**Hand-over note: visit to a toy retailer's buying office**

They want a screw-together toy space rover for children from three years. It is sold as a kit with an astronaut figure and the child's own screwdriver, and it should teach a child to use one. They plan on 50,000 sets a year.

**Play**
- The rover rolls freely when pushed. No batteries.
- The astronaut stands 70 to 90 mm tall, and his arms and legs stay where they are put. He rides under a see-through cover that opens and stays open.
- A dish antenna tilts and holds its aim.
- The child builds the rover alone on a table, using only the tool in the box, and can take it apart and rebuild it 100 times.

**Limits**
- Built and shut, it fits 280 x 140 x 190 mm (length, width, height), for the shop shelf.
- The rover without figure and tool weighs at most 400 g.
- It gets used on damp grass, so nothing may rust.
- It need not fit any other toy set.

**Strength**
- 100 N from a child leaning on it.
- 50 N up or down at the nose, and 50 N down on either side.
- 30 N down on a rear corner.
- 15 N down on the cover.
- 20 N sideways on the dish.
- The figure's limbs stand a 67 N pull and a 0.45 N m twist, and the screwdriver stands the same twist.

**Standards**
- EN 71-1 and ASTM F963, for three years and up.

**Cost**
- Works cost of at most 8 euros a set, with the tooling written off over three years. The buyer was firm on this: above it, the set misses its shelf price.

Processes and suppliers are ours to choose.

The designer's answer:

### What a three-year-old's hands ask for

The child has one hand on the rover and one on the screwdriver, so no joint on the body may need a nut held from below. Threads must be coarse, start easily and survive 100 rebuilds. Damp grass rules out plain steel.

The load cases are:
- 100 N on the deck. This is 25 N a wheel, or all 100 N on one wheel if the child leans on a corner.
- 50 N at the nose, which tries to lever the cab off.
- 30 N on a rear corner, which tries to turn the bumper.
- 20 N on the dish, the tallest lever on the rover.

At 50,000 sets a year, injection moulding gives thin, coloured shapes with bosses and threads in one step. Tooling then becomes a large part of the 8 euros, so I look for pieces that serve twice.

### One beam that carries everything

The chassis is a box beam 200 mm long, 47 wide and 39 deep, open below, with four stubs for the wheels. The wheelbase is 133 mm. Cab, side pods, rear blocks and bumper all fix to it.

| Question | Chosen | Alternative, and why it loses |
|---|---|---|
| Body threads | Moulded into the chassis | Loose nuts: ten to hold and lose |
| Wheel bearing | Hollow axle moulded on each stub | Two 4 mm steel rods, 115 mm long: 23 g of the mass limit, and they rust |
| Wheel retention | Screw seats on the axle's end | Screw clamps the hub: a keen child locks the wheel |
| Cab's front fixing | Hook under a chassis tab | Two more screws, beside the seat |
| Side pods | T-rails and one strap | Screws in each pod: more to turn and more bosses |
| Cover's hold | O-rings on the hinge pins | Clicks: only fixed positions |
| Dish's hold | Ring of shallow teeth | Clamped friction: depends on how hard the child tightens |
| Seat | Sunk into the chassis | On the deck: the figure and the roof rise by about 10 mm |

### Eleven screws from two moulds

All screws have an 8 mm thread of 2.5 mm pitch and a 14 mm head with a wide cross recess. They are 34 or 24 mm long and come free in about two to six turns. Each deck hole holds nearly one turn of thread (330 degrees), so plain pins from both mould halves can form it. The chassis's level screws run in half turns of thread that are open below, so the core still draws.

The wheels could use a shorter screw. They take the 34 mm one, because the cost target doesn't bear another mould. For the same reason, one bumper half, one dish bracket, one hoop, one sole and one screwdriver grip each serve both places. The set's 53 mouldings come from 32 moulds.

### Wheels that can't be over-tightened

The axle is 15.5 mm long and the hub 15.0, so a tight screw leaves the wheel 0.5 mm of end play. The bore has 0.4 mm of play on an axle of 12.1 mm at its root and 11.8 at its tip.

- **Strength:** the tyre's centre is 12 mm from the axle's root. 25 N x 12 mm / 135 mm³ = 2 MPa, or 9 MPa with all 100 N on one wheel. The wall that holds the axle is weaker. At 2 mm it would see an estimated 8 MPa at 25 N, so about 32 at 100 N, just past PP's yield. It is therefore 3 mm thick, which gives 32 x (2 / 3)² = 14 MPa and costs about 2 g and slower cooling. That has to be tested.
- **Rolling:** with plastic friction of 0.3, the tread must supply 0.3 x 6 / 28 = 0.06 of the wheel's load. A soft tyre grips far better, so the wheel rolls rather than skids.

### Keeping the cab down

A tongue at the cab's rear lies under the strap and takes the two dish-bracket screws. At the front, the child sets the cab down 4 mm forward and slides it back, so that its hook goes under the tab.

50 N upward at x 129 gives 50 x 111.5 / 84 = 66 N on the tab. Its root is 20 x 2.2 mm and the lever at most 2.7 mm, which gives 11 MPa. PP yields at about 30. The wall under the tab is weaker: the footwell leaves it about 1.6 mm thick. If only the tab's 20 mm of width carries the load, bending gives 66 x 3.4 / 8.3 = 27 MPa and the pull 2 more, which is too close. The wall has to be thickened or ribbed there before release.

The strap arches over both pods, and its ends stand in their slots. The same two screws therefore hold cab, pods and dish.

### A cover and a dish that stay put

The canopy with its light bar weighs about 17 g, with its centre some 40 mm from the hinge, so it needs 7 mN m. Two O-rings of 1.5 mm cord in 1.2 mm gaps should give 20 to 50 mN m. This is an estimate to test.

The dish's knuckle has 20 teeth a side, 0.35 mm high, so it clicks every 18 degrees. The brackets' cheeks spring outward at a 2.8 mm waist. The pivot screw seats on a sleeve of the only nut, which leaves each cheek 0.5 mm to move however tight the screw is. The nut is keyed in the bracket, so it can't turn. The screw comes from the other side, so a finger has to keep the nut in until the thread bites. The dish needs under 7 mN m, and a click should hold about 100.

20 N sideways at the top of the rim acts up to 97 mm above the brackets' feet. Shared evenly by two waists of 25 mm³ each, that gives 39 MPa against 45 for ABS. The cheeks' play may load one more than the other, and one alone would see 78 MPa, so the brackets miss this need. Waists of 4 mm would keep even one alone to 78 x (2.8 / 4)² = 38 MPa, but they are (4 / 2.8)³ = 2.9 times as stiff, so a click would hold about 290 mN m, and the dish would take 2.9 times the force to press in. They should still spring back: a tooth's height turns the 11.5 mm long waist by about 0.35 / 13 = 0.027, which strains it by 0.027 x 2 / 11.5 = 0.5%, and ABS yields at about 2%. Before release, the cheeks' length, their waists and the teeth have to be worked out together, and tested; the model doesn't have this yet.

### The astronaut

Torso and helmet are two shells, welded with the limbs' headed pegs trapped between them. An O-ring brakes each limb. A 67 N pull on a shoulder peg's head gives 67 / (π x 6 x 1.25) = 3 MPa in shear. A 0.45 N m twist bends that 6 mm peg to 21 MPa. The hip pegs are 5 mm and would see up to 37 MPa, against ABS's 45, without counting the sharp step at their root. They should become 6 mm too, which is still to be drawn.

### Materials and what moulding asks

| Pieces | Material | Process and demand on the shape |
|---|---|---|
| Chassis, rims, pods, strap | PP | Moulded; tough; slides form the axles |
| Tyres, hoops | TPE | Moulded; tyre open at the back for a straight core |
| Screws | Acetal | Split mould, with flats on the thread at the parting |
| Nut, screwdriver blade | PA6 | Moulded; cored |
| Cab, rear blocks, bumper, dish, brackets, light bar, hinge pins, figure, grips | ABS | Moulded; can be welded or cemented |
| Canopy | PC, tinted clear | Polished mould; kept away from solvent |
| Six O-rings | Silicone | Bought |

Most walls are near 1.8 mm, with about one degree of draft. There are no cables, as nothing is powered.

### Order of building, and taking apart

At the factory, the figure and screwdriver are welded, the tyres stretched on, the light bar snapped into the canopy, and the canopy pinned to the cab.

The child hangs the pods, slides on the cab, and lays the strap. Then come the dish brackets, rear blocks, bumper halves and wheels, each with its screws. The rear hoop plugs in, the dish clicks between its brackets and gets its nut and screw, and the front hoop follows. The astronaut sits down last. Everything the child fits comes off again. The O-rings can't be replaced, as they all sit behind welds.

### Check against the brief

| Target | Verdict |
|---|---|
| 280 x 140 x 190 mm | Met: about 252 x 125 x 169, or 172 high at the dish's worst tilt; 181 high at most with the canopy open |
| 400 g | Met: 357 g calculated |
| Figure 70 to 90 mm | Met: 78 mm |
| Rolls freely | Met by the friction sum; wear of PP on PP to be tested |
| Cover, dish and limbs hold | To be tested |
| Built alone, one tool | To be tested with children; only the dish's nut needs a finger on it at the start |
| 100 rebuilds | To be tested |
| No rust, no batteries | Met: no metal, nothing powered |
| 100 N leaning | To be tested; if one wheel takes it all, the 3 mm wall round its axle sees about 14 MPa, against PP's 30 |
| 50 N at the nose | Not shown yet; 11 MPa in the tab, but perhaps 29 in the wall under it, which must be stiffened and then tested |
| 50 N on a side | To be tested; each pod hangs on two rails |
| 30 N on a rear corner | To be tested; 30 x 35 / 8.8 = 119 N on the bumper's 5 mm key |
| 15 N on the cover | To be tested; it rests on the cab's rim |
| 20 N on the dish | Not met yet: the brackets' 2.8 mm waists see 39 MPa if they share evenly, but one alone 78, past ABS's 45 |
| Limbs and screwdriver | To be tested; hips are the weakest, and need thicker pegs first |
| EN 71-1, ASTM F963 | To be tested |
| 8 euros | Not costed; shared moulds and plastic screws serve it, but 32 moulds spread over 150,000 sets, material, moulding, O-rings and factory assembly have to be added up before tooling is ordered |

I accept three weak spots:
- With the dish upright, the canopy opens only 66 degrees before the light bar meets it. With the dish three clicks back, it opens to 131.
- The bracket screws come out only after the dish's pivot screw and nut.
- The roof's rear edge needs a round notch to swing past the cab's hoop.

design.py (build123d, millimetres) builds the pieces and their assembly, and ends with product, the parts list, where each made piece names the folder of its shop programs. Its other words: bodies: what moves as one, the first standing still; joins: how the copies of a body hold; joints: a tree, each at 0 in the pose drawn; after: joints that move first; loose: taken away before the rest moves; stops: copies that meet at the end of a range; followers: pushed along until they touch; rolls: how it runs on the floor; order: each copy with the way it comes from, and how far; show: about six seconds of the product at work; along: threaded on before the wire is fixed; beside: lies by the product; limbs: a latch, tab or flap that bends as part of its piece; carries: the load of its use; yearly: how many are made in a year; spec: the ratings, loads, sizes and flows of such a product; turn: leaves its place by turning; aside: pushed off its place meanwhile. Part 1 of 2:

FILE: design.py
"""Screw-together toy space rover with its astronaut and screwdriver. x forward, y to the rover's left, z up."""

import functools
import math

from build123d import *


# Mouldings
WALL, DRAFT = 1.8, 1.0
SLOPE = math.tan(math.radians(DRAFT))
DEEP = 0.6 * SLOPE  # the smaller draft of deep ribs and core pins
BOND = 0.1  # play in a seat that is cemented or welded
SOFT_FIT = 0.03  # tyres are stretched, and the hoops' legs squeezed, by this share of their diameter

# Friction pivots: a peg with running play, and an O-ring that is squeezed by a fifth
PEG_D, SHOULDER_PEG_D, PEG_PLAY, RING_CORD, RING_GAP = 5, 6, 0.3, 1.5, 1.2

# Screws, chassis and nut share one coarse moulded thread, 8 x 2.5
THREAD_D, ROOT_D, PITCH, THREAD_L, THREAD_FLATS = 8, 6, 2.5, 18, 7.6
CLEAR_D, GUIDE_D, LIP_D, LIP_TURN, FLANK_PLAY = 8.6, 8.3, 6.4, 330, 0.3
HEAD_D, HEAD_H = 14, 6.5
CROSS_SPAN, CROSS_W, CROSS_DEPTH = 10, 2.6, 4.5
LONG_SCREW, SHORT_SCREW = 34, 24
NUT_H, NUT_LIP = 4.5, 2.6  # the round nut on the dish's pivot
SLEEVE_D, SLEEVE_PLAY, SLEEVE_KEY = 11.4, 0.3, (6.7, 2.2, 5)  # the nut's sleeve; reach, width and length of its two keys

# Chassis
CHASSIS_END, CHASSIS_SIDE, BELLY, DECK = 100, 23.5, 17, 56
AXLE_X, AXLE_Z = 66.5, 28
STUB_Y, STUB_ROOT, STUB_TIP, STUB_TOP = 39, 16.5, 11, (44, 40)
JOURNAL_D, JOURNAL_L = (12.1, 11.8), 15.5  # a hollow axle on each stub, at its root and its tip
HOLE_Y = 16.5
BLOCK_X, SPARE_X, MAST_X, HOOP_X = -77, -43.5, 17.5, -9.5  # three rows of three holes, and one of two
BOSS_D, DECK_LIP, RIB = 12, 7.2, 1.4  # each hole's boss, and how far below the deck its thread starts
AXLE_YOKES, BUMPER_YOKES = (6.4, 11.4, 16.4), (7.1, 12.1)  # how far behind the wall's face each half turn of thread starts
CROSS_RIBS = (-60, -27, 4, 40)
RAIL_X, RAIL_TOP = (-26, 8), 46
NOTCH = (5.5, 18, 31.5)
SEAT_WELL, SEAT_HALF = [(62.5, 46.2), (72, 46.2), (90, 38.6), (98, 38.6)], 21.2  # the floor of seat and footwell
TAB_END, TAB_HALF, TAB_T, TAB_PLAY = 103, 10, 2.2, 0.2  # the cab's nose hooks under this tab
BUMPER_Y, BUMPER_Z, BUMPER_T = 14.5, 32.4, 6
BUMPER_KEY, BUMPER_KEY_D, BUMPER_WALL, BUMPER_RIB_Z = 8.8, 5, 2.2, 1.9
END_WALL, AXLE_WALL = 2, 3  # of the rear face, and of the stubs' ends, which hold the axles

# Wheels
WHEEL_Y, TYRE_R, CARCASS_R, TYRE_HALF, TYRE_WALL = 51, AXLE_Z, 26.6, 10.8, 1.8
RIM_R, RIM_FACE, RIM_BACK, HUB_SEAT, BORE_D = 20.5, 11.5, -11.8, 3.2, JOURNAL_D[1] + 0.4
LIP_Z, HUB_FLOOR = RIM_FACE - 0.6, HUB_SEAT - WALL
BARB_Z, BARB_R = TYRE_HALF - TYRE_WALL - 0.2, RIM_R + 0.6  # a step behind the tyre's bead
TYRE_MOUTH_R = 23.7  # the tyre is open at the back
LUGS, SPOKE_PAIRS, SPOKE_SPREAD = 14, 5, 13

# Side pods and strap
POD_REAR, POD_FRONT, POD_IN, POD_BOTTOM, POD_TOP = -36, 31.5, 23.7, 20.5, 55.5
POD_WIDTH, POD_SLOT = (51.3, 41.8), (6, 49.8, 32)
FIN = [(-19, 48), (-11, 61.2), (28.6, 57.3)], [(-12.5, 47), (-5.6, 59), (28.3, 56)], [(-4.8, 46), (2, 55.4), (27.9, 53.6)]  # its corners low, midway and high
TREAD_PITCH, TREAD_BAR = 3.4, (2.4, 1)
STRAP_W, STRAP_T, STRAP_TOP = 18.5, 2, 70

# Rear blocks, hoops, dish
BLOCK_H, TOWER_H, BLOCK_HALF = 24, 42, (8.2, 7.4, 6)
POCKET_X, POCKET = (19, 39.5), (13, 7.2, 6)
HOOP_Y, HOOP_D, HOOP_LEG, HOOP_SUNK = 15, 7.5, 6, 2
PIVOT_Z, KNUCKLE_R, KNUCKLE_HALF = 97.5, 9.5, 3
TEETH, TOOTH_H, TOOTH_R = 20, 0.35, (7.7, 8.9, 9.4)
CHEEK_IN, CHEEK_Y, FOOT_H = KNUCKLE_HALF + TOOTH_H, 9.25, 5.5
CHEEK_WAIST, CHEEK_FLOAT = 2.8, 0.5  # each cheek springs at its waist, and the tight screw leaves it room to
BRACKET_KEY_Y, KEY_D = 6.5, 3
DISH_R, DISH_Z, DISH_BACK, DISH_RIM, DISH_TILT = 28, 41.2, 12.5, 28.5, 5
FEED_AT, FEED_TENON, FEED_L, FEED_W = (17.8, 33), (4, 3), 15.6, 7
DISC_D, MARK_D, MARK_PITCH = 13, 8, 21

# Cab and canopy
CAB_BOTTOM, CAB_FLOOR, CAB_NOSE, TONGUE_X = 57.8, 59.8, 139, 6
CONSOLE = (97, 30.8, 66.5)
BULKHEAD_TOP = 64.5
ARCH_Y, ARCH_TOP, ARCH_FRONT, CAB_HOOP_X = 25.3, 105.5, 71, 59.5
HINGE_X, HINGE_Z, EAR_R, EAR_Y, PIN_HEAD = 60, 99, 8.3, (25.6, 28.6), (7.2, 1.2)
EAR_LIP, GLAND_L, PIN_SHANK, PIN_TIGHT = 0.9, 1.8, (4, 5), 0.08
PIN_Y = EAR_Y[0] + EAR_LIP + GLAND_L
CANOPY_REAR, CANOPY_WALL, CANOPY_RIM, SILL_Z, SILL_FALL = 72, 1.6, (2.2, 0.7), 87.6, 0.13
HOOP_RELIEF = (62.4, 20.2)  # centre and radius of a notch in the roof's rear edge, which would strike the hoop if it ran straight
PLINTH_Z, LAMP_X, LAMP_PEG, LAMP_PEG_D = 110.5, 101, (94.5, 11), 3.6
LAMP_SOCKET, LAMP_BARB = 8.5, 0.7
LAMP_FLATS = ((0, 0.9), (45, 1.25), (-45, 1.25))  # at a peg's back: the angle of each, and its distance from the axis at the barb
LAMP_HOOK = -LAMP_SOCKET - 0.15
LAMPS, LAMP_PITCH, LAMP_D, LAMP_SUNK = 4, 5.6, 4.6, 3
LEVER_X, DIAL_X = 87, 77

# Astronaut; the torso's origin is on the hip axis and it faces -y
FIGURE_AT, HIP_Z, LEAN = (139.5, 81.5), 24.5, 7
SHELL, HEAD_Z, HELMET_R = 1.5, 39, 14.8
VISOR_SUNK, VISOR_T, VISOR_BED = 0.3, 1.4, 1.2  # the visor lies on a bed in the helmet
BACKPACK = (9, 13)
SEAM_PINS = ((-6, 11), (6, 11), (0, 48.3))
SHOULDER_X, SHOULDER_Z, SHOULDER_BALL, PELVIS_X, PELVIS_R = 12.6, 19.5, 2.8, 3.8, 5.6
PEG_HEAD, SHOULDER_WALL, HIP_WALL, WRIST_L = (2.2, 1.25), 4.8, (1.4, 2.8), 5.5
SHOULDER_SEAT, SHOULDER_GLAND_X, SHOULDER_FLOAT = 5.5, 10.1, 0.2  # half height of the bearing, the groove for its O-ring, and room under the peg's head
ELBOW, ELBOW_D, FOREARM, FOREARM_D, WRIST_D = (9.8, 9), 7.8, (11, 25), (12.4, 14), 10.4
PALM = [(0, 4.8, 3), (3, 5.2, 2.4), (6, 5, 1.9)]  # height, half width, half thickness
BOOT_X, SOLE_H, ANKLE = 9.8, 1.5, (7, 6)
ARM_DROP, HAND_TURN = {"right": 6, "left": 42}, 50

# Screwdriver, along x from its tip
DRIVER_AT, DRIVER_HEADING, DRIVER_PITCH = (103.5, -56.5, 4.05), 67.2, 4.5
HANDLE_X, DRIVER_L, SHANK_D, TANG_END = 44, 100, 6.8, 60
TIP = [(0, 6, 1.8), (10.5, 11.4, 2.9), (19.5, 5.9, 3)]  # along the cross tip: span and thickness of its fins

RIGHT, LEFT = FRONT, BACK = -1, 1


# Plain forms that the pieces are built from

def flat(points, plane=Plane.XY, radius=0):
    """A face on the plane through the points, its corners rounded by radius."""
    face = Face(Wire.make_polygon([(*p, 0) for p in points]))
    return plane * (face.fillet_2d(radius, face.vertices()) if radius else face)


def curved(runs, plane=Plane.XY):
    """A face bounded by runs of points: two make a line, three an arc, more a spline; gaps are closed by lines."""
    edges = []
    for run, following in zip(runs, runs[1:] + runs[:1]):
        points = [Vector(*p) for p in run]
        if len(points) > 3:
            edges.append(Edge.make_spline(points))
        elif len(points) > 1:
            edges.append(Edge.make_three_point_arc(*points) if len(points) == 3 else Edge.make_line(*points))
        if (points[-1] - Vector(*following[0])).length > 1e-6:
            edges.append(Edge.make_line(points[-1], Vector(*following[0])))
    return plane * Face(Wire(edges))


def across(face, y0, y1):
    """A face drawn in x and z, run from y0 to y1."""
    return Solid.extrude(Pos(0, y0, 0) * (Plane.XZ * face), (0, y1 - y0, 0))


def along(face, x0, x1):
    """A face drawn in y and z, run from x0 to x1."""
    return Solid.extrude(Plane.YZ.offset(x0) * face, (x1 - x0, 0, 0))


def skin(faces, ruled=True):
    return Solid.make_loft([face.outer_wire() for face in faces], ruled)


def level(z):
    return Plane.XY.offset(z)


def oblong(x0, x1, y0, y1, inset=0):
    return [(x0 + inset, y0 + inset), (x1 - inset, y0 + inset), (x1 - inset, y1 - inset), (x0 + inset, y1 - inset)]


def inward(points, by):
    """An anticlockwise polygon with each side moved in by so much."""
    out = []
    for before, here, after in zip(points[-1:] + points[:-1], points, points[1:] + points[:1]):
        a, b = (Vector(*here) - Vector(*before)).normalized(), (Vector(*after) - Vector(*here)).normalized()
        shift = Vector(-a.Y - b.Y, a.X + b.X) * (by / (1 + a.dot(b)))
        out.append((here[0] + shift.X, here[1] + shift.Y))
    return out


def drafted(points, z0, z1, radius=0, slope=SLOPE, plane=Plane.XY):
    """A prism on an anticlockwise polygon that narrows from z0 to z1."""
    return skin([flat(points, plane.offset(z0), radius), flat(inward(points, abs(z1 - z0) * slope), plane.offset(z1), radius)])


def block(x0, x1, y0, y1, z0, z1):
    (x0, x1), (y0, y1), (z0, z1) = sorted((x0, x1)), sorted((y0, y1)), sorted((z0, z1))
    return Solid.make_box(x1 - x0, y1 - y0, z1 - z0, Plane((x0, y0, z0)))


def rod(start, end, d, end_d=None):
    """A cylinder, or a cone, from one point to another."""
    way = Vector(end) - Vector(start)
    plane = Plane(start, z_dir=way)
    return Solid.make_cone(d / 2, end_d / 2, way.length, plane) if end_d else Solid.make_cylinder(d / 2, way.length, plane)


def post(x, y, z0, z1, d, slope=SLOPE):
    """An upright pin of diameter d at z0 that narrows toward z1."""
    return rod((x, y, z0), (x, y, z1), d, d - 2 * slope * abs(z1 - z0))


def ball(centre, d):
    return Solid.make_sphere(d / 2).moved(Location(centre))


def turned(face, angle=360):
    """A face drawn in radius and height, revolved about z."""
    return Solid.revolve(Plane.XZ * face, angle, Axis.Z)


def both_sides(half):
    """A closed outline from the points of its half, mirrored in the first coordinate."""
    return half + [(-u, v) for u, v in reversed(half)]


def cross(span, width, taper=0):
    a, b = span / 2, width / 2
    c = b - taper * (a - b)
    return [(a, -c), (a, c), (b, b), (c, a), (-c, a), (-b, b), (-a, c), (-a, -c), (-b, -b), (-c, -a), (c, -a), (b, -b)]


def handed(shape, side):
    """A shape drawn on the left, on the side asked for."""
    return shape if side == LEFT else shape.mirror(Plane.XZ)


# Screws and nuts

def helical(section, degrees):
    path = Edge.make_helix(PITCH, PITCH * degrees / 360, THREAD_D / 2)
    return Solid.sweep(flat(section, Plane.XZ), Wire([path]), is_frenet=True)


LIP = [(LIP_D / 2, -0.22), (CLEAR_D / 2 + 0.1, -0.9), (CLEAR_D / 2 + 0.1, 0.9), (LIP_D / 2, 0.22)]


@functools.cache
def thread_lip(degrees):
    """So much of an inside thread; it starts on +x at z = 0."""
    return helical(LIP, degrees)


def screw_turn(length, lip):
    """Degrees at which a tight screw stands, its flank on a lip that starts so far below its seat."""
    return 360 * (PITCH / 2 - FLANK_PLAY - (length - lip)) / PITCH % 360


@functools.cache
def screw(name):
    """Origin under the head. The thread has two small flats where the mould parts; the cross stands square when the screw is tight."""
    root, crest, length = ROOT_D / 2, THREAD_D / 2, SCREWS[name][1]
    ridge = helical([(root - 0.2, -0.95), (crest, -0.25), (crest, 0.25), (root - 0.2, 0.95)], 360)
    with BuildPart() as part:
        add(rod((0, 0, -length - 4), (0, 0, -length + THREAD_L + 4), ROOT_D))
        for k in range(math.ceil(THREAD_L / PITCH)):
            add(Pos(0, 0, k * PITCH - length) * ridge)
        add(block(-THREAD_FLATS / 2, THREAD_FLATS / 2, -crest - 1, crest + 1, -length, THREAD_L - length + 0.5), mode=Mode.INTERSECT)
        add(rod((0, 0, -length - 1), (0, 0, 31 - length), ROOT_D - 1.6, ROOT_D + 54), mode=Mode.INTERSECT)
        add(rod((0, 0, THREAD_L - length), (0, 0, 0), THREAD_D + 0.1))
        with BuildSketch(Plane.XZ):
            with Locations((HEAD_D / 4, HEAD_H / 2)):
                head = Rectangle(HEAD_D / 2, HEAD_H)
            fillet(head.vertices().group_by(Axis.X)[-1].sort_by(Axis.Y)[-1], 0.7)
        revolve(axis=Axis.Z)
        add(Rot(0, 0, -screw_turn(*SCREWS[name][1:])) * drafted(cross(CROSS_SPAN, CROSS_W), HEAD_H, HEAD_H - CROSS_DEPTH, slope=2 * SLOPE), mode=Mode.SUBTRACT)
        add(post(0, 0, -length, -0.5, 3.7, DEEP), mode=Mode.SUBTRACT)  # cored from the tip
    return part.part


def make_long_screw():
    return screw("Wheel screw-1")


def make_short_screw():
    return screw("Short screw-3")


def make_wheel_screw():
    """The long screw, in black. Its head seats on the end of the axle, so it neither carries nor locks the wheel."""
    return make_long_screw()


SLEEVE_L, SLEEVE_BORE = 2 * (CHEEK_Y + CHEEK_FLOAT), SLEEVE_D + SLEEVE_PLAY


def make_round_nut():
    """The dish turns on its sleeve, and the screw's head seats on the sleeve's end; two keys hold it, and it has one turn of thread"""
    r, end, (reach, width, length) = CLEAR_D / 2, NUT_H + SLEEVE_L, SLEEVE_KEY
    tip = SLEEVE_D / 2 - SLEEVE_L * DEEP
    with BuildPart() as part:
        with BuildSketch(Plane.XZ):
            Polygon((0, 0), (HEAD_D / 2 - 0.6, 0), (HEAD_D / 2 - 0.1, 0.5), (HEAD_D / 2, NUT_H), (SLEEVE_D / 2, NUT_H), (tip, end - 0.4), (tip - 0.25, end), (0, end), align=None)
        revolve(axis=Axis.Z)
        add(drafted(oblong(-reach, reach, -width / 2, width / 2), NUT_H, NUT_H + length))
        add(turned(flat([(0, 0), (r - 0.1, 0), (r - 0.15, NUT_LIP + PITCH / 2), (r + 0.05, end), (0, end)])), mode=Mode.SUBTRACT)
        add(Pos(0, 0, NUT_LIP) * thread_lip(LIP_TURN))
    return part.part


def ring(bore):
    with BuildPart() as part:
        Torus((bore + RING_CORD) / 2, RING_CORD / 2)
    return part.part


def make_friction_ring():
    """O-ring 5 x 1.5."""
    return ring(PEG_D)


def make_shoulder_ring():
    """O-ring 6 x 1.5."""
    return ring(SHOULDER_PEG_D)


# Chassis

def deck_holes():
    rows = [(x, y) for x in (BLOCK_X, SPARE_X, MAST_X) for y in (-HOLE_Y, 0, HOLE_Y)]
    return rows + [(HOOP_X, y) for y in (-HOLE_Y, HOLE_Y)]


def chassis_body(inset=0, below=0):
    """The beam and its four stubs, less inset all round."""
    with BuildPart() as part:
        plan = oblong(-CHASSIS_END - 1 * (not inset), CHASSIS_END, -CHASSIS_SIDE, CHASSIS_SIDE, inset)
        add(drafted(plan, BELLY - below, DECK - inset, 1.2 if inset else 1.5, 0.7 * SLOPE))
        if not inset:
            fillet(part.edges().group_by(Axis.Z)[-1], 0.8)
        for x in (-AXLE_X, AXLE_X):
            root = CHASSIS_SIDE - (1.5 if inset < WALL else 0)
            end = STUB_Y + END_WALL - AXLE_WALL - inset if inset else STUB_Y + 0.6
            plan = [(x - STUB_ROOT + inset, root), (x + STUB_ROOT - inset, root), (x + STUB_TIP - inset, end), (x - STUB_TIP + inset, end)]
            roof = along(flat([(20, 0), (STUB_Y + 1, 0), (STUB_Y + 1, STUB_TOP[1] - inset), (20, STUB_TOP[0] + 0.5 - inset)]), x - 20, x + 20)
            stub = drafted(plan, BELLY - below, DECK, slope=DEEP) & roof
            add([stub, stub.mirror(Plane.XZ)])
        add(block(-CHASSIS_END, CHASSIS_END + 1, -STUB_Y, STUB_Y, 0, DECK + 1), mode=Mode.INTERSECT)
    return part.part


def upright(points, roof, end):
    """A rib in a level screw's frame, where y is up; it narrows from the roof to its end, where its plan in x and z has these points."""
    return drafted(inward(points, (end - roof) * DEEP), -roof, -end, slope=DEEP, plane=Plane.XZ)


def screw_way(depth, wall=END_WALL, roof=0):
    """The room of a level screw, open below, so far behind the wall's face."""
    r = GUIDE_D / 2 + 0.1
    arch = curved([[(r, roof), (0, r + roof), (-r, roof)], [(-r - 0.4, -12), (r + 0.4, -12)]], level(-wall))
    return Solid.extrude(arch, (0, 0, wall - depth))


def thread_yoke():
    """Half a turn of thread over a level screw, run on down both sides of it, so that the core draws out below."""
    drop = (0.3, -3.4, 0)
    leg = Solid.extrude(flat(LIP, Plane.XZ), drop)
    return thread_lip(180).fuse(leg, Pos(0, 0, PITCH / 2) * Rot(0, 180, 0) * leg)


def yoke_ribs(starts, roof, sides=(RIGHT, LEFT), reach=(6, 6)):
    """A skewed cross rib for each yoke, and the ribs along the screw that tie them to the wall."""
    skew, near = PITCH / 2 / (CLEAR_D + 0.2), GUIDE_D / 2 + 0.3
    ribs = [upright([(x, PITCH / 4 - start - skew * x + t) for x, t in ((-reach[0], -1), (reach[1], -1), (reach[1], 1), (-reach[0], 1))], roof, -3.5) for start in starts]
    return ribs + [upright(oblong(*sorted((side * near, side * (near + RIB))), -starts[-1] - 1, -1), roof, -4) for side in sides]


def axle_bore():
    """In the frame of a stub's end face: it guides the screw, and widens evenly toward its mouth."""
    r = CLEAR_D / 2
    return turned(flat([(0, -AXLE_WALL - 0.1), (GUIDE_D / 2, -AXLE_WALL - 0.1), (r, JOURNAL_L), (0, JOURNAL_L)]))


def axle():
    root, tip = (d / 2 for d in JOURNAL_D)
    return turned(flat([(0, -0.5), (root + 0.4, -0.5), (root + 0.4, 0), (root, 0.4), (tip, JOURNAL_L - 0.4), (tip - 0.2, JOURNAL_L), (0, JOURNAL_L)]))


def stub_faces():
    return [seat((x, side * STUB_Y, AXLE_Z), (0, side, 0)) for x, side in WHEELS.values()]


def bumper_holes():
    holes = [(side * y, d) for side in (RIGHT, LEFT) for y, d in ((BUMPER_Y, GUIDE_D), (BUMPER_Y - BUMPER_KEY, BUMPER_KEY_D + 0.2))]
    return [rod((-CHASSIS_END, y, BUMPER_Z), (END_WALL - CHASSIS_END + 0.1, y, BUMPER_Z), d) for y, d in holes]


def seat_well(outset=0):
    """The astronaut's seat and footwell, sunk between the side walls under the cab"""
    (rear, high), *bends, (front, low) = SEAT_WELL
    floor = flat([(rear - 5, high - outset), *[(x - outset / 5, z - outset) for x, z in bends], (front + 5, low - outset), (front + 5, DECK + 2), (rear - 5, DECK + 2)])
    return drafted(oblong(rear, front, -SEAT_HALF, SEAT_HALF, -outset), DECK + 1, low - 3, 1, DEEP) & across(floor, -30, 30)


def cab_tab():
    """With a lead-in under its end."""
    under = DECK - TAB_T
    side = flat([(CHASSIS_END - 1.5, under), (TAB_END - 0.8, under), (TAB_END, under + 0.6), (TAB_END, DECK), (CHASSIS_END - 1.5, DECK)])
    return across(side, -TAB_HALF, TAB_HALF)


def chassis_notch():
    return drafted(oblong(CHASSIS_END - 4, CHASSIS_END + 2, *NOTCH[:2]), BELLY - 1, NOTCH[2])


def make_chassis():
    """Every screw hole has its thread moulded in, so there are no nuts to hold or lose"""
    under, inside, r = DECK - WALL + 0.2, CHASSIS_SIDE - 1.2, CLEAR_D / 2
    stubs, yoke = chassis_body(WALL / 2) - block(-CHASSIS_END, CHASSIS_END, -inside, inside, 0, DECK), thread_yoke()
    rear = {side: seat((-CHASSIS_END, side * BUMPER_Y, BUMPER_Z), (-1, 0, 0)) for side in (RIGHT, LEFT)}
    with BuildPart() as part:
        add(chassis_body())
        add([chassis_body(WALL, 1) - seat_well(WALL), seat_well()], mode=Mode.SUBTRACT)
        add([drafted(oblong(x - 0.7, x + 0.7, -inside, inside), under, under - 14, slope=DEEP) for x in CROSS_RIBS])
        add(cab_tab())
        # Axles, and yokes of thread behind them and behind the bumper's holes
        for face in stub_faces():
            add([face * axle(), *(face * rib & stubs for rib in yoke_ribs(AXLE_YOKES, STUB_TOP[0] - AXLE_Z - 1.2))])
            add([face * axle_bore(), face * screw_way(AXLE_YOKES[-1] + 3, AXLE_WALL)], mode=Mode.SUBTRACT)
            add([face * Pos(0, 0, -start) * yoke for start in AXLE_YOKES])
        for side, face in rear.items():
            reach = (inside - BUMPER_Y, 5)[::side]
            add([face * rib for rib in yoke_ribs(BUMPER_YOKES, under - BUMPER_Z, [side], reach)])
            add(face * screw_way(BUMPER_YOKES[-1] + 3), mode=Mode.SUBTRACT)
            add([face * Pos(0, 0, -start) * yoke for start in BUMPER_YOKES])
        add(bumper_holes(), mode=Mode.SUBTRACT)
        # T-rails for the pods
        flange = POD_IN + WALL + 0.1
        rail = [(-1.2, 22), (1.2, 22), (1.2, flange), (4, flange), (4, flange + 2.2), (-4, flange + 2.2), (-4, flange), (-1.2, flange)]
        add([Pos(x, 0) * handed(drafted(rail, BELLY, RAIL_TOP), side) for x in RAIL_X for side in (RIGHT, LEFT)])
        add(chassis_notch(), mode=Mode.SUBTRACT)
        # Deck holes: a boss, a bore with a lead-in, and one turn of thread
        foot = -DECK_LIP - 1.3
        with Locations(*[(x, y, DECK) for x, y in deck_holes()]):
            add(post(0, 0, -WALL + 0.2, foot, BOSS_D))
            add(turned(flat([(0, foot), (r, foot), (r - 0.05, -DECK_LIP + 1), (r, -0.4), (r + 0.3, 0), (0, 0)])), mode=Mode.SUBTRACT)
            add(Pos(0, 0, -DECK_LIP) * thread_lip(LIP_TURN))
    return part.part


def bumper_plan(x0, x1):
    """The bumper from above, between two depths: flat on the chassis, swept forward at its end."""
    bend = [(0, -40), (0, 10), (6, 64)]
    return Solid.extrude(flat([(x + x1, y) for x, y in bend] + [(x + x0, y) for x, y in reversed(bend)], level(-40)), (0, 0, 80))


def bumper_body(inset=0, past=0):
    half = [(-11.5, 8), (10, 8), (21, 14.5), (31.5, 14.5), (37, 7.5)]
    outline = [(y, -z) for y, z in half] + half[::-1]
    return drafted(inward(outline, inset), 5, -BUMPER_T - 1, 0.8, plane=Plane.YZ) & bumper_plan(inset - BUMPER_T, past)


def make_bumper():
    """One half; origin at its screw hole, on the chassis's rear face. Two ribs run its length and carry the key that keeps it level"""
    floor = 1 - BUMPER_T
    with BuildPart() as part:
        add(bumper_body())
        ribs = [drafted(oblong(-12, 38, z - 0.8, z + 0.8), floor, 5, slope=DEEP, plane=Plane.YZ) for z in (-BUMPER_RIB_Z, BUMPER_RIB_Z)]
        add(bumper_body(BUMPER_WALL, 1) - ribs, mode=Mode.SUBTRACT)
        add(rod((floor, 0, 0), (0, 0, 0), 12.4, 12.2))
        add(rod((floor, -BUMPER_KEY, 0), (END_WALL + 0.2, -BUMPER_KEY, 0), BUMPER_KEY_D + 0.1, BUMPER_KEY_D - 0.05))
        add(rod((END_WALL + 0.2, -BUMPER_KEY, 0), (END_WALL + 0.7, -BUMPER_KEY, 0), BUMPER_KEY_D - 0.05, BUMPER_KEY_D - 0.9))
        add([rod((-BUMPER_T, 0, 0), (0, 0, 0), GUIDE_D, GUIDE_D + 0.15), rod((BUMPER_WALL - BUMPER_T, -BUMPER_KEY, 0), (END_WALL + 0.7, -BUMPER_KEY, 0), 1.8, 2)], mode=Mode.SUBTRACT)
    return part.part


# Wheels; the axis is z, the outer face up

def make_rim():
    floor, lip, bore = HUB_FLOOR, LIP_Z, BORE_D / 2
    with BuildPart() as part:
        with BuildSketch(Plane.XZ):
            Polygon((bore + 0.15, RIM_BACK + 0.6), (bore + 0.6, RIM_BACK), (bore + 1.7, RIM_BACK), (bore + 1.85, floor), (BARB_R - 1.9, floor), (BARB_R - 1.7, RIM_BACK + 0.4),
                    (BARB_R - 0.65, RIM_BACK + 0.4), (BARB_R - 0.25, RIM_BACK + 1), (BARB_R, BARB_Z), (RIM_R + 0.05, BARB_Z),
                    (RIM_R + 0.05, lip), (RIM_R + 1, lip), (RIM_R + 0.7, RIM_FACE), (RIM_R - 0.9, RIM_FACE), (RIM_R - 1.8, HUB_SEAT),
                    (8.9, HUB_SEAT), (8.6, 10.3), (HEAD_D / 2 + 0.4, 10.3), (HEAD_D / 2 + 0.3, HUB_SEAT), (bore, HUB_SEAT), align=None)
        revolve(axis=Axis.Z)
        dished = turned(flat([(8, HUB_SEAT - 0.5), (RIM_R - 0.5, HUB_SEAT - 0.5), (RIM_R - 0.5, lip - 0.3), (8, 8.4)]))
        spoke = drafted(oblong(8.3, RIM_R, -1.55, 1.55), HUB_SEAT - 1, RIM_FACE, slope=2 * SLOPE) & dished
        lobe = drafted([(7.7, -3.9), (10.2, -4.1), (10.9, 0), (10.2, 4.1), (7.7, 3.9)], HUB_SEAT - 0.3, 9.5)
        pair = lobe.fuse(Rot(0, 0, SPOKE_SPREAD) * spoke, Rot(0, 0, -SPOKE_SPREAD) * spoke)
        rib = drafted(oblong(bore + 1.2, RIM_R - 0.4, -0.6, 0.6), floor + 0.2, floor - 8, slope=DEEP)
        with PolarLocations(0, SPOKE_PAIRS):
            add([pair, Rot(0, 0, 180 / SPOKE_PAIRS) * rib])
    return part.part


def tyre_ring(crown, half, bore):
    """Flat side walls, round shoulders and a crowned tread."""
    shoulder = [(crown - 5, half), (crown - 2.9, half - 0.7), (crown - 1.5, half - 2.6)]
    other = [(r, -z) for r, z in reversed(shoulder)]
    return turned(curved([[(bore, half)], shoulder, [shoulder[-1], (crown, 0), other[0]], other, [(bore, -half)]]))


def tyre_room(outset=0):
    """The hollow under the tread, which a straight core forms from the back"""
    r, top = TYRE_MOUTH_R + outset, TYRE_HALF - TYRE_WALL + outset
    return turned(flat([(0, -TYRE_HALF - 2), (r, -TYRE_HALF - 2), (r - 0.25, top - 2.6), (r - 2, top), (0, top)]))


def make_tyre():
    """A soft tyre with two staggered rows of chevron lugs; inside, ribs stand on the rim."""
    edge = [(0, 13), (0, 8.8), (1.4, 7.3), (1.7, 5), (5.6, 0.6), (5.6, -1.4)]
    tread = tyre_ring(TYRE_R, TYRE_HALF + 0.8, RIM_R).rotate(Axis.Z, 180)
    with BuildPart() as part:
        add(tyre_ring(CARCASS_R, TYRE_HALF, RIM_R * (1 - SOFT_FIT)))
        outline = [(2.4 - t, z) for t, z in edge] + [(-2.3 - t + 0.6 * (z < 1), z) for t, z in reversed(edge)]
        for side, start in ((1, 11), (-1, 11 + 180 / LUGS)):
            prism = along(flat([(t, side * z) for t, z in outline]), CARCASS_R - 3.3, TYRE_R + 1)
            add([(prism & tread).rotate(Axis.Z, start + k * 360 / LUGS) for k in range(LUGS)])
        rib = drafted(oblong(BARB_R * (1 - SOFT_FIT), CARCASS_R, -0.8, 0.8), TYRE_HALF, 2 - TYRE_HALF, slope=DEEP)
        add(tyre_room() - [rib.rotate(Axis.Z, k * 360 / LUGS) for k in range(LUGS)], mode=Mode.SUBTRACT)
    return part.part


# Side pods and strap

def pod_slot(inset=0):
    """The slot behind the fin, into which the strap's end goes."""
    x, y, floor = POD_SLOT
    return drafted(oblong(x - 0.3, POD_FRONT + 5, 30, y + 0.3, -inset), POD_TOP + 1, floor - inset)


def pod_body(inset=0, below=0):
    """The left pod: box, skirt and fin."""
    bottom = POD_BOTTOM - below
    box = [(POD_REAR, POD_IN), (POD_FRONT, POD_IN), (POD_FRONT, POD_WIDTH[1]), (POD_REAR, POD_WIDTH[0])]
    skirt = lambda z, rear, front, x: flat(inward([(x, 40), (-6, 40), (-6, front), (x, rear)], inset), level(z))
    fin = lambda z, foot, knee, nose: flat(inward([(foot[0], 35), (nose[0], 35), nose, knee, foot], inset), level(z))
    with BuildPart() as part:
        add(drafted(inward(box, inset), bottom, POD_TOP - inset, 0.8))
        if not inset:
            fillet(part.edges().group_by(Axis.Z)[-1], 0.5)
        add(skin([skirt(bottom, 57.4, 58.8, POD_REAR + 0.2), skirt(27.8 - inset, 57, 58.3, POD_REAR + 0.4), skirt(30.5 - inset, 50.2, 46, POD_REAR + 0.5)]))
        blade = skin([fin(z, *corners) for z, corners in zip((bottom, 38, POD_TOP - 0.8 - inset), FIN)], False)
        if inset:
            blade -= across(flat([(4, 54), (29, 41), (29, 60), (4, 60)]), 45, 65)
        add(blade - pod_slot(inset))
    return part.part


def pod_openings():
    """Two slots for the rails, and the opening in the front face."""
    slots = [drafted(oblong(x - 1.4, x + 1.4, POD_IN - 1, POD_IN + WALL + 1.2), POD_BOTTOM - 1, RAIL_TOP) for x in RAIL_X]
    return [*slots, drafted(oblong(POD_FRONT - 4, POD_FRONT + 1, 27, 38), POD_BOTTOM - 1, POD_TOP - 4)]


@functools.cache
def pod():
    with BuildPart() as part:
        add(pod_body())
        add(pod_body(WALL, 1), mode=Mode.SUBTRACT)
        add(pod_openings(), mode=Mode.SUBTRACT)
        # Tread-plate pattern
        narrowing = (POD_WIDTH[0] - POD_WIDTH[1]) / (POD_FRONT - POD_REAR)
        with BuildSketch(level(POD_TOP)):
            for i in range(19):
                for j in range(7):
                    x, y = POD_REAR + 3.2 + i * TREAD_PITCH, POD_IN + 3 + j * TREAD_PITCH
                    if y < POD_WIDTH[0] - (x - POD_REAR) * narrowing - 2.4:
                        with Locations((x, y)):
                            Rectangle(*TREAD_BAR, rotation=45 if (i + j) % 2 else -45)
        extrude(amount=0.3)
    return part.part


def make_left_pod():
    return pod()


def make_right_pod():
    return handed(pod(), RIGHT)


def strap_section(inset, bottom):
    """All that lies under the strap's outer face, less inset."""
    top, y = STRAP_TOP - inset, POD_SLOT[1] - 0.25 - inset
    bow = [(23.2, top), (27, top - 0.2), (33 - 0.2 * inset, top - 1.3), (41.5 - 0.6 * inset, 65.2 - 0.8 * inset), (46.9 - 0.9 * inset, 59 - 0.4 * inset), (y - 0.5, 51)]
    foot = y + 0.25 * inset
    return curved([[(foot, bottom)], bow[::-1], [(-u, v) for u, v in bow], [(-foot, bottom)]])


def strap_width():
    return drafted(oblong(-STRAP_W / 2 - 0.4, STRAP_W / 2 + 0.4, -60, 60), POD_SLOT[2] - 1, STRAP_TOP + 1, slope=DEEP)


def make_strap():
    """An arch over both pods; its ends stand in their slots and hold them down."""
    floor = POD_SLOT[2]
    with BuildPart() as part:
        add(along(strap_section(0, floor), -STRAP_W, STRAP_W))
        add(along(strap_section(STRAP_T, floor - 1), -STRAP_W, STRAP_W), mode=Mode.SUBTRACT)
        add(strap_width(), mode=Mode.INTERSECT)
        with Locations((0, -HOLE_Y, STRAP_TOP), (0, HOLE_Y, STRAP_TOP)):
            Hole(CLEAR_D / 2)
        with Locations((0, -BRACKET_KEY_Y, STRAP_TOP), (0, BRACKET_KEY_Y, STRAP_TOP)):
            Hole(KEY_D / 2 + 0.05)
    return part.part


# Rear blocks and hoops

def hoop_socket(x, y, top, inset=0):
    """A lead-in, then a push fit for a hoop's leg; inset gives the boss round it."""
    r, depth = HOOP_D * (1 - SOFT_FIT) / 2 + inset, HOOP_LEG + HOOP_SUNK + inset
    if inset:
        return post(x, y, top - 0.5, top - depth, 2 * r + 0.5)
    return Pos(x, y, top) * turned(flat([(0, 0), (r + 0.65, 0), (r + 0.03, -4), (r - 0.02, -depth), (0, -depth)]))


def block_body(inset=0, below=0):
    """A rear block; origin at its screw hole, on the deck."""
    foot, waist, crown = BLOCK_HALF
    storey = lambda x0, x1, half, z: flat(oblong(x0, x1, -half, half, inset), level(z), 0.5 if inset else 1)
    with BuildPart() as part:
        add(skin([storey(-14.5, 78.5, foot, -below), storey(-10.5, 75.5, waist, BLOCK_H - inset)]))
        add(skin([storey(9, 60, waist - 0.1, BLOCK_H - inset - 0.5), storey(15, 57, crown, TOWER_H - inset)]))
        if not inset:
            fillet(part.edges().group_by(Axis.Z)[-1], 0.6)
    return part.part


def block_notch():
    return across(flat([(9.5, -1), (55.8, -1), (52.8, 5.6), (13.2, 5.6)]), -12, 12)


def block_pockets(inset=0):
    length, width, depth = POCKET
    return [drafted(oblong(x, x + length, -width / 2, width / 2, -inset), TOWER_H - inset / 2, TOWER_H - depth - inset, slope=2 * SLOPE) for x in POCKET_X]


def grille_cells():
    """Two fields of shallow cells on the left block's outer face."""
    foot, waist, crown = BLOCK_HALF
    fields = (  # first column, pitch, columns, first row, pitch, rows, the face's half width at two heights
        (13.9, 4.8, 9, 25.2, 5.3, 3, (BLOCK_H - 0.5, waist - 0.1), (TOWER_H, crown)),
        (18.5, 3.7, 8, 13.2, 4.4, 2, (0, foot), (BLOCK_H, waist)),
    )
    cells = []
    for x0, dx, columns, z0, dz, rows, (za, ya), (zb, yb) in fields:
        for i in range(columns):
            for j in range(rows):
                x, z = x0 + i * dx, z0 + j * dz
                y = ya + (yb - ya) * (z + dz / 2 - za) / (zb - za)
                start = x + 1.1 * j * (i == 0 and rows == 3)
                cells.append(across(flat(oblong(start, x + dx - 0.9, z, z + dz - 0.9), radius=0.7), y - 0.6, y + 1))
    return cells


@functools.cache
def rear_block():
    socket = HOOP_X - BLOCK_X
    with BuildPart() as part:
        add(block_body())
        add(block_body(WALL, 1) - [*block_pockets(1.4), post(0, 0, BLOCK_H, -1, 13.6, DEEP), post(socket, 0, BLOCK_H, -1, 13.6, DEEP)], mode=Mode.SUBTRACT)
        add([block_notch(), *block_pockets(), post(0, 0, BLOCK_H, 0, CLEAR_D + 0.5, DEEP), hoop_socket(socket, HOOP_Y - HOLE_Y, BLOCK_H)], mode=Mode.SUBTRACT)
        # A spigot in the deck keeps the block from swivelling
        add(post(socket, 0, 0, -3.5, CLEAR_D - 0.2))
        add(post(socket, 0, -3.5, BLOCK_H - HOOP_LEG - HOOP_SUNK - WALL, 5.8, DEEP), mode=Mode.SUBTRACT)
        add(grille_cells(), mode=Mode.SUBTRACT)
    return part.part


def make_left_block():
    return rear_block()


def make_right_block():
    return handed(rear_block(), RIGHT)


def make_hoop():
    """A half ring in the yz plane on two short legs, cored from behind."""
    r = HOOP_D / 2
    with BuildPart() as part:
        with BuildSketch():
            with Locations((0, HOOP_Y)):
                Circle(r)
        revolve(axis=Axis.X, revolution_arc=180)
        groove = flat([(-r - 1, HOOP_Y - 1.8), (r - 2.2, HOOP_Y - 1.5), (r - 2.2, HOOP_Y + 1.5), (-r - 1, HOOP_Y + 1.8)])
        add(Rot(10, 0, 0) * Solid.revolve(groove, 160, Axis.X), mode=Mode.SUBTRACT)
        with Locations((0, -HOOP_Y), (0, HOOP_Y)):
            Cylinder(r, HOOP_LEG, align=(Align.CENTER, Align.CENTER, Align.MAX))
        chamfer(part.edges().group_by(Axis.Z)[0], 0.5)
        add([post(0, y, -HOOP_LEG, 0.8, 4) for y in (-HOOP_Y, HOOP_Y)], mode=Mode.SUBTRACT)
    return part.part


# Dish; origins on the pivot axis

def ring_of_teeth(root, tip, turn=0, places=range(TEETH)):
    """Shallow radial teeth about y, from y = root to y = tip; their outer ends are sloped as a lead-in."""
    rows = []
    for r, height in zip(TOOTH_R, (1, 1, 0.3)):
        half, sunk = r * math.tan(math.pi / TEETH), (root - tip) / 20
        base, land, top = 0.9 * half, (0.9 - 0.8 * height) * half, root + (tip - root) * height
        rows.append(flat([(root + sunk, -base), (root, -base), (top, -land), (top, land), (root, base), (root + sunk, base)], Plane.YZ.offset(r)))
    tooth = skin(rows)
    return [Rot(0, turn + k * 360 / TEETH, 0) * tooth for k in places]


def cheek_outer_face():
    """All that lies inside the left cheek's outer face, which is bevelled at the top."""
    base, top = STRAP_TOP - PIVOT_Z, KNUCKLE_R + 0.3
    return along(flat([(0, base), (CHEEK_Y + 0.2, base), (CHEEK_Y - 0.17, 7.6), (CHEEK_Y - 2, top), (0, top)]), -12, 12)


def make_bracket():
    """The left one: a foot on the strap, and a cheek that springs out as the knuckle's teeth click past its own."""
    base, inner = STRAP_TOP - PIVOT_Z, CHEEK_IN
    with BuildPart() as part:
        arch = [(KNUCKLE_R * math.cos(a), KNUCKLE_R * math.sin(a)) for a in (math.pi * k / 8 for k in range(9))]
        add(across(curved([[(KNUCKLE_R + 0.3, base)], arch, [(-KNUCKLE_R - 0.3, base)]]), inner, CHEEK_Y + 1))
        add(cheek_outer_face(), mode=Mode.INTERSECT)
        foot = lambda z, r: curved([[(r, inner + 2)], [(r * math.cos(a), HOLE_Y + r * math.sin(a)) for a in (math.pi * k / 8 for k in range(9))], [(-r, inner + 2)]], level(z))
        loft([foot(base, 7.6), foot(base + FOOT_H, 7.45)])
        add(post(0, HOLE_Y, base + FOOT_H, base, CLEAR_D + 0.15), mode=Mode.SUBTRACT)
        add(post(0, BRACKET_KEY_Y, base, base - STRAP_T + 0.2, KEY_D))
        add(rod((0, inner, 0), (0, CHEEK_Y + 0.1, 0), SLEEVE_BORE + 0.15, SLEEVE_BORE), mode=Mode.SUBTRACT)
        # Keyways for the nut, the waist, and the coring above it
        reach, width = SLEEVE_KEY[0] + 0.25, SLEEVE_KEY[1] + SLEEVE_PLAY + 0.1
        add(drafted(oblong(-reach, reach, -width / 2, width / 2), -inner, -CHEEK_Y - 0.1, slope=DEEP, plane=Plane.XZ), mode=Mode.SUBTRACT)
        waist = CHEEK_Y - CHEEK_WAIST
        add(along(flat([(0, base + WALL - 0.2), (waist, base + WALL), (waist + 0.15, -KNUCKLE_R - 1), (0, -KNUCKLE_R)], radius=0.8), -12, 12), mode=Mode.SUBTRACT)
        corners = drafted(oblong(-8, 8, -KNUCKLE_R - 2, -4.6), -inner, -waist - 0.15, 0.8, plane=Plane.XZ)
        add(corners - rod((0, 0, 0), (0, CHEEK_Y, 0), SLEEVE_BORE + 3, SLEEVE_BORE + 3.3), mode=Mode.SUBTRACT)
        # Teeth on the upper two thirds of the ring, where the cheek gives most easily
        add(ring_of_teeth(inner, KNUCKLE_HALF, 0, range(-TEETH // 2 - 1, 2)))
    return part.part


def bowl(inset=0, past=0):
    """The dish's bowl about x, less inset."""
    depth = DISH_RIM - DISH_BACK - 4
    curve = [(r * (DISH_R - 0.3 - inset), DISH_BACK + inset + (depth - 0.4 * inset) * (0.75 * r ** 2 + 0.25 * r ** 6)) for r in (0.1, 0.3, 0.55, 0.75, 0.9, 1)]
    return Pos(0, 0, DISH_Z) * Rot(0, 90, 0) * Rot(0, 0, 180) * turned(curved([[(0, curve[0][1])], curve, [(DISH_R - inset, DISH_RIM + past), (0, DISH_RIM + past)]]))


def stem_grooves():
    """The grooves between the stem's two flanges: from behind, and from the front below the bowl."""
    web = across(flat([(-3, 5), (-0.2, 13.2), (6.5, 20.6), (24, 30), (24, 13), (3, 13), (3, 4)]), -2, 2).fuse(rod((0, -2, 0), (0, 2, 0), SLEEVE_BORE + 3))
    rear = drafted(oblong(-1.3, 1.3, -12, 50), -11, 22, slope=DEEP, plane=Plane.YZ) - block(0, 30, -2, 2, -20, 13) - web - bowl()
    front = drafted(oblong(-1.3, 1.3, -12, 13), 11, 0, slope=DEEP, plane=Plane.YZ) - web
    return rear, front


def make_dish():
    with BuildPart() as part:
        with BuildSketch(Plane.XZ):
            Circle(KNUCKLE_R)
            Polygon((-5.6, 6), (8, 4), (5.5, 9.5), (4.6, 14), (8.5, 19), (22, 26), (16, 44), (13.5, 44), (4, 33), (-1.7, 21), align=None)
        extrude(amount=KNUCKLE_HALF, both=True)
        add(bowl())
        add(stem_grooves(), mode=Mode.SUBTRACT)
        add(bowl(WALL, 1), mode=Mode.SUBTRACT)
        fillet(part.edges().group_by(Axis.X)[-1], 0.6)
        add(rod((0, -KNUCKLE_HALF, 0), (0, KNUCKLE_HALF, 0), SLEEVE_BORE - 0.2), mode=Mode.SUBTRACT)
        add([tooth for side in (RIGHT, LEFT) for tooth in ring_of_teeth(side * KNUCKLE_HALF, side * CHEEK_IN, DISH_TILT + 180 / TEETH)])
        add(rod((DISH_BACK + 1.5, 0, DISH_Z), (DISH_BACK + 3.1, 0, DISH_Z), DISC_D) & bowl(WALL / 2))
        skim = bowl(WALL / 2) - bowl(WALL + 0.25, 1)
        marks = (-MARK_PITCH / 2, MARK_PITCH / 2)
        add([rod((0, y, DISH_Z + z), (DISH_RIM, y, DISH_Z + z), MARK_D) & skim for y in marks for z in marks])
        # Seat and mortise for the feed, which would be an undercut in one piece
        (x, z), (w, h) = FEED_AT, FEED_TENON
        add(block(DISH_BACK, x, -FEED_W / 2, FEED_W / 2, z - 3, z + 3) & bowl(WALL / 2))
        add(block(x - 3, x, -w / 2, w / 2, z - h / 2, z + h / 2), mode=Mode.SUBTRACT)
    return part.part


def feed_cores(outset=0):
    """The feed is cored from below"""
    return [drafted(oblong(x0, x1, -half, half, -outset), z0, z1 + outset, slope=2 * SLOPE) for x0, x1, half, z0, z1 in ((1.5, 13.8, 1.9, -3, 0.8), (10.4, 13.4, 1.7, 0.7, 4.5))]


def make_feed():
    """The L-shaped feed; origin at its root."""
    w, h = (size - 2 * BOND for size in FEED_TENON)
    with BuildPart() as part:
        with BuildSketch(Plane.XZ):
            Polygon((0, -3), (FEED_L, -3), (FEED_L - 0.9, 6.5), (9, 6.5), (8.7, 2.4), (0.1, 3), align=None)
        extrude(amount=FEED_W, both=True)
        fillet(part.edges().filter_by(Axis.Y).group_by(Axis.Z)[-1], 1.8)
        add(drafted(oblong(-2, FEED_L + 2, -FEED_W / 2, FEED_W / 2), -3, 8, slope=2 * SLOPE), mode=Mode.INTERSECT)
        add(feed_cores(), mode=Mode.SUBTRACT)
        add(across(flat([(0.5, -h / 2), (0.5, h / 2), (-2.4, h / 2), (-2.8, h / 2 - 0.4), (-2.8, 0.4 - h / 2), (-2.4, -h / 2)]), -w / 2, w / 2))
    return part.part


# Cab and canopy, in the rover's own coordinates

def sill(x):
    """Height of the plane in which the canopy shuts on the cab."""
    return SILL_Z - SILL_FALL * (x - CANOPY_REAR)


def cab_plan(flank, lamp, z, inset=0):
    """A level outline through the points of the flank and of the headlamp facet, less inset."""
    half = flank + lamp
    ring = inward([(x, -y) for x, y in half] + half[::-1], inset)
    n, right, left = len(flank), ring[:len(half)], ring[len(half):][::-1]
    return curved([right[:n], right[n - 1:], left[n - 1:][::-1], left[:n][::-1]], level(z))


CAB_LOW = [(30, 46), (70, 46.1), (88, 44.6), (102, 41.1), (112, 37.6)], [(117.8, 30.8), (121.5, 24.6), (123.4, 20), (124.2, 16)]
CAB_HIGH = [(30, 46.6), (70, 46.8), (88, 45.3), (102, 41.9), (113, 38.3)], [(121.5, 32.5), (130.5, 27), (139.5, 22.6), (147.5, 18.2)]
# Along the shoulders: x, height at y = 46, slope
SHOULDER = [(28, 82.4, 0.42), (50, 82, 0.5), (72, 82, 1.3), (88, 78.5, 1.1), (102, 72.2, 1.1), (113, 62.6, 1.33), (127, 49.5, 1.5), (150, 28, 1.5)]


@functools.cache
def cab_flanks(inset=0):
    return skin([cab_plan(*CAB_LOW, CAB_BOTTOM - 1, inset), cab_plan(*CAB_HIGH, 91, inset)])


@functools.cache
def cab_shoulders(inset=0):
    """All that lies under the sloping shoulders and under the sill."""
    rows = [flat(both_sides([(50, 10), (50, z - 4 * s - inset * math.hypot(1, s)), (8, z + 38 * s - inset * math.hypot(1, s))]), Plane.YZ.offset(x)) for x, z, s in SHOULDER]
    return skin(rows, False) - across(flat([(20, sill(20) - inset), (160, sill(160) - inset), (160, 160), (20, 160)]), -60, 60)


def cab_front_of_rear(inset=0):
    """All that lies ahead of the cab's rear wall, which leans forward and is swept at both sides."""
    plan = lambda x, z: flat([(x + 15, -80), (200, -80), (200, 80), (x + 15, 80), (x, ARCH_Y), (x, -ARCH_Y)], level(z))
    return skin([plan(34.9 + inset, 50), plan(53.2 + inset, 105)])


def cab_arch(inset=0, below=0):
    """The arch behind the cockpit, which carries the hinge pins and the hoop."""
    top, bottom = ARCH_TOP - inset, CAB_BOTTOM - below
    nape = [(48 + inset, 99), (49.6 + inset, 103 - inset / 2), (52 + inset / 2, top - 0.5), (54.5, top)]
    side = curved([[(37 + inset, bottom), (46 + inset, 89)], nape, [(ARCH_FRONT - 0.5 - inset, top), (ARCH_FRONT + 0.2 - inset, bottom)]])
    half = ARCH_Y - 0.1 - inset
    return across(side, -30, 30) & along(flat(both_sides([(half + 0.6, bottom - 1), (half, top + 1)])), 30, 80)


def consoles(inset=0):
    front, y, top = CONSOLE
    box = drafted(oblong(55, front, y, 45, inset), CAB_BOTTOM - 2, top - inset)
    return [box, box.mirror(Plane.XZ)]


@functools.cache
def cockpit(outset=0):
    """The well in which the astronaut sits, his arms between two consoles."""
    side = [(ARCH_FRONT, 38), (88, 36.2), (106, 30.6), (125, 22.6), (142, 14)]
    ring = inward([(x, -y) for x, y in side] + side[::-1], -outset)
    plan = lambda points, z: curved([points[:5], points[5:]], level(z))
    well = skin([plan(inward(ring, 0.45), CAB_FLOOR - 2 * outset), plan(inward(ring, -0.2), 90)])
    return (well & cab_flanks(2.1 - outset) if outset < WALL / 2 + 0.1 else well) - consoles(outset)


@functools.cache
def cab_underside(inset=WALL):
    """The room under the shoulders and the arch, open below."""
    flank, lamp = CAB_LOW
    room = skin([cab_plan(flank, lamp, CAB_BOTTOM - 1, inset - 0.3), cab_plan(flank, lamp, 91, inset + 0.1)]) & cab_shoulders(inset) & cab_front_of_rear(inset)
    room = room.fuse(cab_arch(inset, 2)) - block(121.5 - inset, 160, -60, 60, 0, 120)
    return room - cockpit(inset - 0.1) - seat_way(inset - 0.1)


def seat_way(outset=0):
    """A niche in the arch for pack and helmet, which runs on down through the floor to the seat in the chassis"""
    half = [(58.5, 9.3), (65, 10.3), (68, 17.5), (ARCH_FRONT + 1, SEAT_HALF + 0.2), (SEAT_WELL[-1][0] + 0.7, SEAT_HALF + 0.2)]
    return drafted(inward([(x, -y) for x, y in half] + half[::-1], -outset), ARCH_TOP + 1, DECK - 1, slope=DEEP)


def nose_hook(outset=0):
    """The room in the hook under the cab's floor, which slides back over the chassis's tab"""
    return drafted(oblong(CHASSIS_END + TAB_PLAY - 3 * (not outset), TAB_END + TAB_PLAY + 0.1 + outset, -TAB_HALF - 0.3 - outset, TAB_HALF + 0.3 + outset),
                   CAB_FLOOR + 0.5 - outset, DECK - TAB_T - 0.05 - 1.2 * outset, slope=DEEP)

def cab_tongue(inset=0, below=0):
    return drafted(oblong(TONGUE_X, 43 + 3 * inset, -22.8, 22.8, inset), DECK - below, STRAP_TOP - STRAP_T - inset, 1)


def cab_keel_cut():
    """The flanks' lower edge rises toward the headlamps."""
    plane = Plane((95, 29, CAB_BOTTOM), z_dir=(-0.075, -0.12, 1))
    wedge = plane * block(-60, 60, -40, 40, -20, 0) & block(0, 160, 0, 60, 0, 90)
    return [wedge, wedge.mirror(Plane.XZ)]


def pin_hole(side):
    d, length = PIN_SHANK
    return seat((HINGE_X, side * ARCH_Y, HINGE_Z), (0, side, 0)) * turned(flat([(0, 1), (d / 2 + 0.2, 1), (d / 2 + 0.2, 0), (d / 2, -0.3), (d / 2, -length - 0.4), (0, -length - 0.4)]))


def make_cab():
    top = STRAP_TOP - STRAP_T
    with BuildPart() as part:
        add(cab_flanks() & cab_shoulders() & cab_front_of_rear())
        add([block(0, 160, -60, 60, 0, CAB_BOTTOM), *cab_keel_cut()], mode=Mode.SUBTRACT)
        add([cab_arch(), cab_tongue(), seat_way(WALL - 0.1) & block(0, 160, -60, 60, DECK, CAB_FLOOR - 1), nose_hook(WALL)])
        # Under the arch: bosses for hoop and pins, and a rib from each screw's boss to the cockpit's wall
        sockets = [hoop_socket(CAB_HOOP_X, y, ARCH_TOP, 1.7) for y in (-HOOP_Y, HOOP_Y)]
        pin_bosses = [drafted(oblong(HINGE_X - 3.7, HINGE_X + 3.7, y - 5, y + 5), ARCH_TOP - 0.5, HINGE_Z - 3.6) for y in (3 - ARCH_Y, ARCH_Y - 3)]
        ribs = [drafted(oblong(MAST_X, ARCH_FRONT - 2, y - 1.1, y + 1.1), ARCH_TOP, DECK - 2, slope=0.9 * DEEP) for y in (-HOLE_Y, HOLE_Y)]
        add(cab_underside() - [*sockets, *pin_bosses, *ribs], mode=Mode.SUBTRACT)
        # A low bulkhead across the floor carries the hook
        bulkhead = drafted(oblong(TAB_END + TAB_PLAY + 0.1, TAB_END + TAB_PLAY + 0.1 + WALL, -40, 40), CAB_FLOOR - 1, BULKHEAD_TOP)
        add([cockpit() - bulkhead, seat_way(), nose_hook()], mode=Mode.SUBTRACT)
        # The tongue lies under the strap and takes the two bracket screws
        add(cab_tongue(WALL, 1) - [*ribs, *(post(MAST_X, y, top, DECK - 1, BOSS_D) for y in (-HOLE_Y, HOLE_Y))], mode=Mode.SUBTRACT)
        for side in (RIGHT, LEFT):
            add([post(MAST_X, side * HOLE_Y, top, DECK, CLEAR_D + 0.3, DEEP), hoop_socket(CAB_HOOP_X, side * HOOP_Y, ARCH_TOP), pin_hole(side)], mode=Mode.SUBTRACT)
            # Lever and thumb wheel on each console
            y, z = side * (CONSOLE[1] + 2.6), CONSOLE[2]
            add([post(LEVER_X, y, z - 0.2, z + 1.2, 4.6, 0.3), post(LEVER_X, y, z, z + 8, 3.4, 0.08)])
            add(rod((DIAL_X, y - 2, z), (DIAL_X, y + 2, z), 9) & drafted(oblong(DIAL_X - 6, DIAL_X + 6, y - 1.2, y + 1.2), z - 0.2, z + 5, slope=2 * SLOPE))
    return part.part


# Along the canopy: x, half widths at z = 76, 94 and 112
CANOPY_SIDE = [(68, 40.2, 38.8, 27.6), (86, 40, 36.8, 26.3), (99, 36.5, 33.5, 25.3), (113, 31.2, 28.2, 22), (126, 25.3, 22.4, 17), (143, 15.8, 14, 10.5)]
WINDSCREEN = [(92.5, 109.5), (106, 107.2), (117, 102.3), (127, 94.6), (134, 86.8), (CAB_NOSE, 78.9)]
SCREEN_EDGE = [(94.5, 26.2), (108, 24.2), (124, 20.3), (137, 15.3)]
PANES = [(76, 89.6), (108.5, 85.4), (91.5, 107), (76, 106.7)], [(112.3, 85), (133.5, 82), (126, 92.2), (116, 100), (105.5, 104.8), (95.5, 106.9)]


@functools.cache
def canopy_sides(inset=0):
    rows = []
    for x, *halves in CANOPY_SIDE:
        side = [(y - inset * lean, 76 + 18 * k) for k, (y, lean) in enumerate(zip(halves, (1.05, 1.1, 1.3)))]
        rows.append(curved([side, [(-y, z) for y, z in reversed(side)]], Plane.YZ.offset(x)))
    return skin(rows, False)


def canopy_profile(inset=0):
    """All that lies under the roof and the windscreen."""
    roof, *screen = inward([(142, 73), *WINDSCREEN[::-1], (55, 108.6), (55, 70), (143, 70)], inset)[:-2][::-1]
    return across(curved([[roof], screen, [(screen[-1][0], 60), (roof[0], 60)]]), -45, 45)


def canopy_plinth(inset=0):
    half = [(83.2, 18.6), (93.5, 21), (105, 15.8)]
    return drafted(inward([(x, -y) for x, y in half] + half[::-1], inset), 105 - 3 * inset, PLINTH_Z - inset, slope=2 * SLOPE)


def canopy_limits(inset=0, below=0):
    """All that lies above the sill and ahead of the canopy's rear wall."""
    x = CANOPY_REAR + inset
    return across(flat([(x, sill(x) - below), (150, sill(150) - below), (150, 115), (x + 0.5, 115)]), -45, 45)


def canopy_inner_face():
    """All that lies outside the plane of the left ear's inner face."""
    return along(flat([(EAR_Y[0] + 0.2, 80), (45, 80), (45, 115), (EAR_Y[0] - 0.15, 115)]), 45, 80)


def ear_bore():
    """The left ear turns on its pin by a lip; outside this, the bore squeezes the pin's O-ring"""
    bore, gland = (PEG_D + PEG_PLAY) / 2, PEG_D / 2 + RING_GAP
    outline = [(0, -1), (bore, -1), (bore, EAR_LIP), (gland, EAR_LIP), (gland, EAR_LIP + GLAND_L), (gland + 0.3, EAR_Y[1] - EAR_Y[0] + 0.1), (0, EAR_Y[1] - EAR_Y[0] + 0.1)]
    return seat((HINGE_X, EAR_Y[0], HINGE_Z), (0, 1, 0)) * turned(flat(outline))


def hoop_relief():
    x, r = HOOP_RELIEF
    return post(x, 0, PLINTH_Z + 2, ARCH_TOP, 2 * r + 0.2)
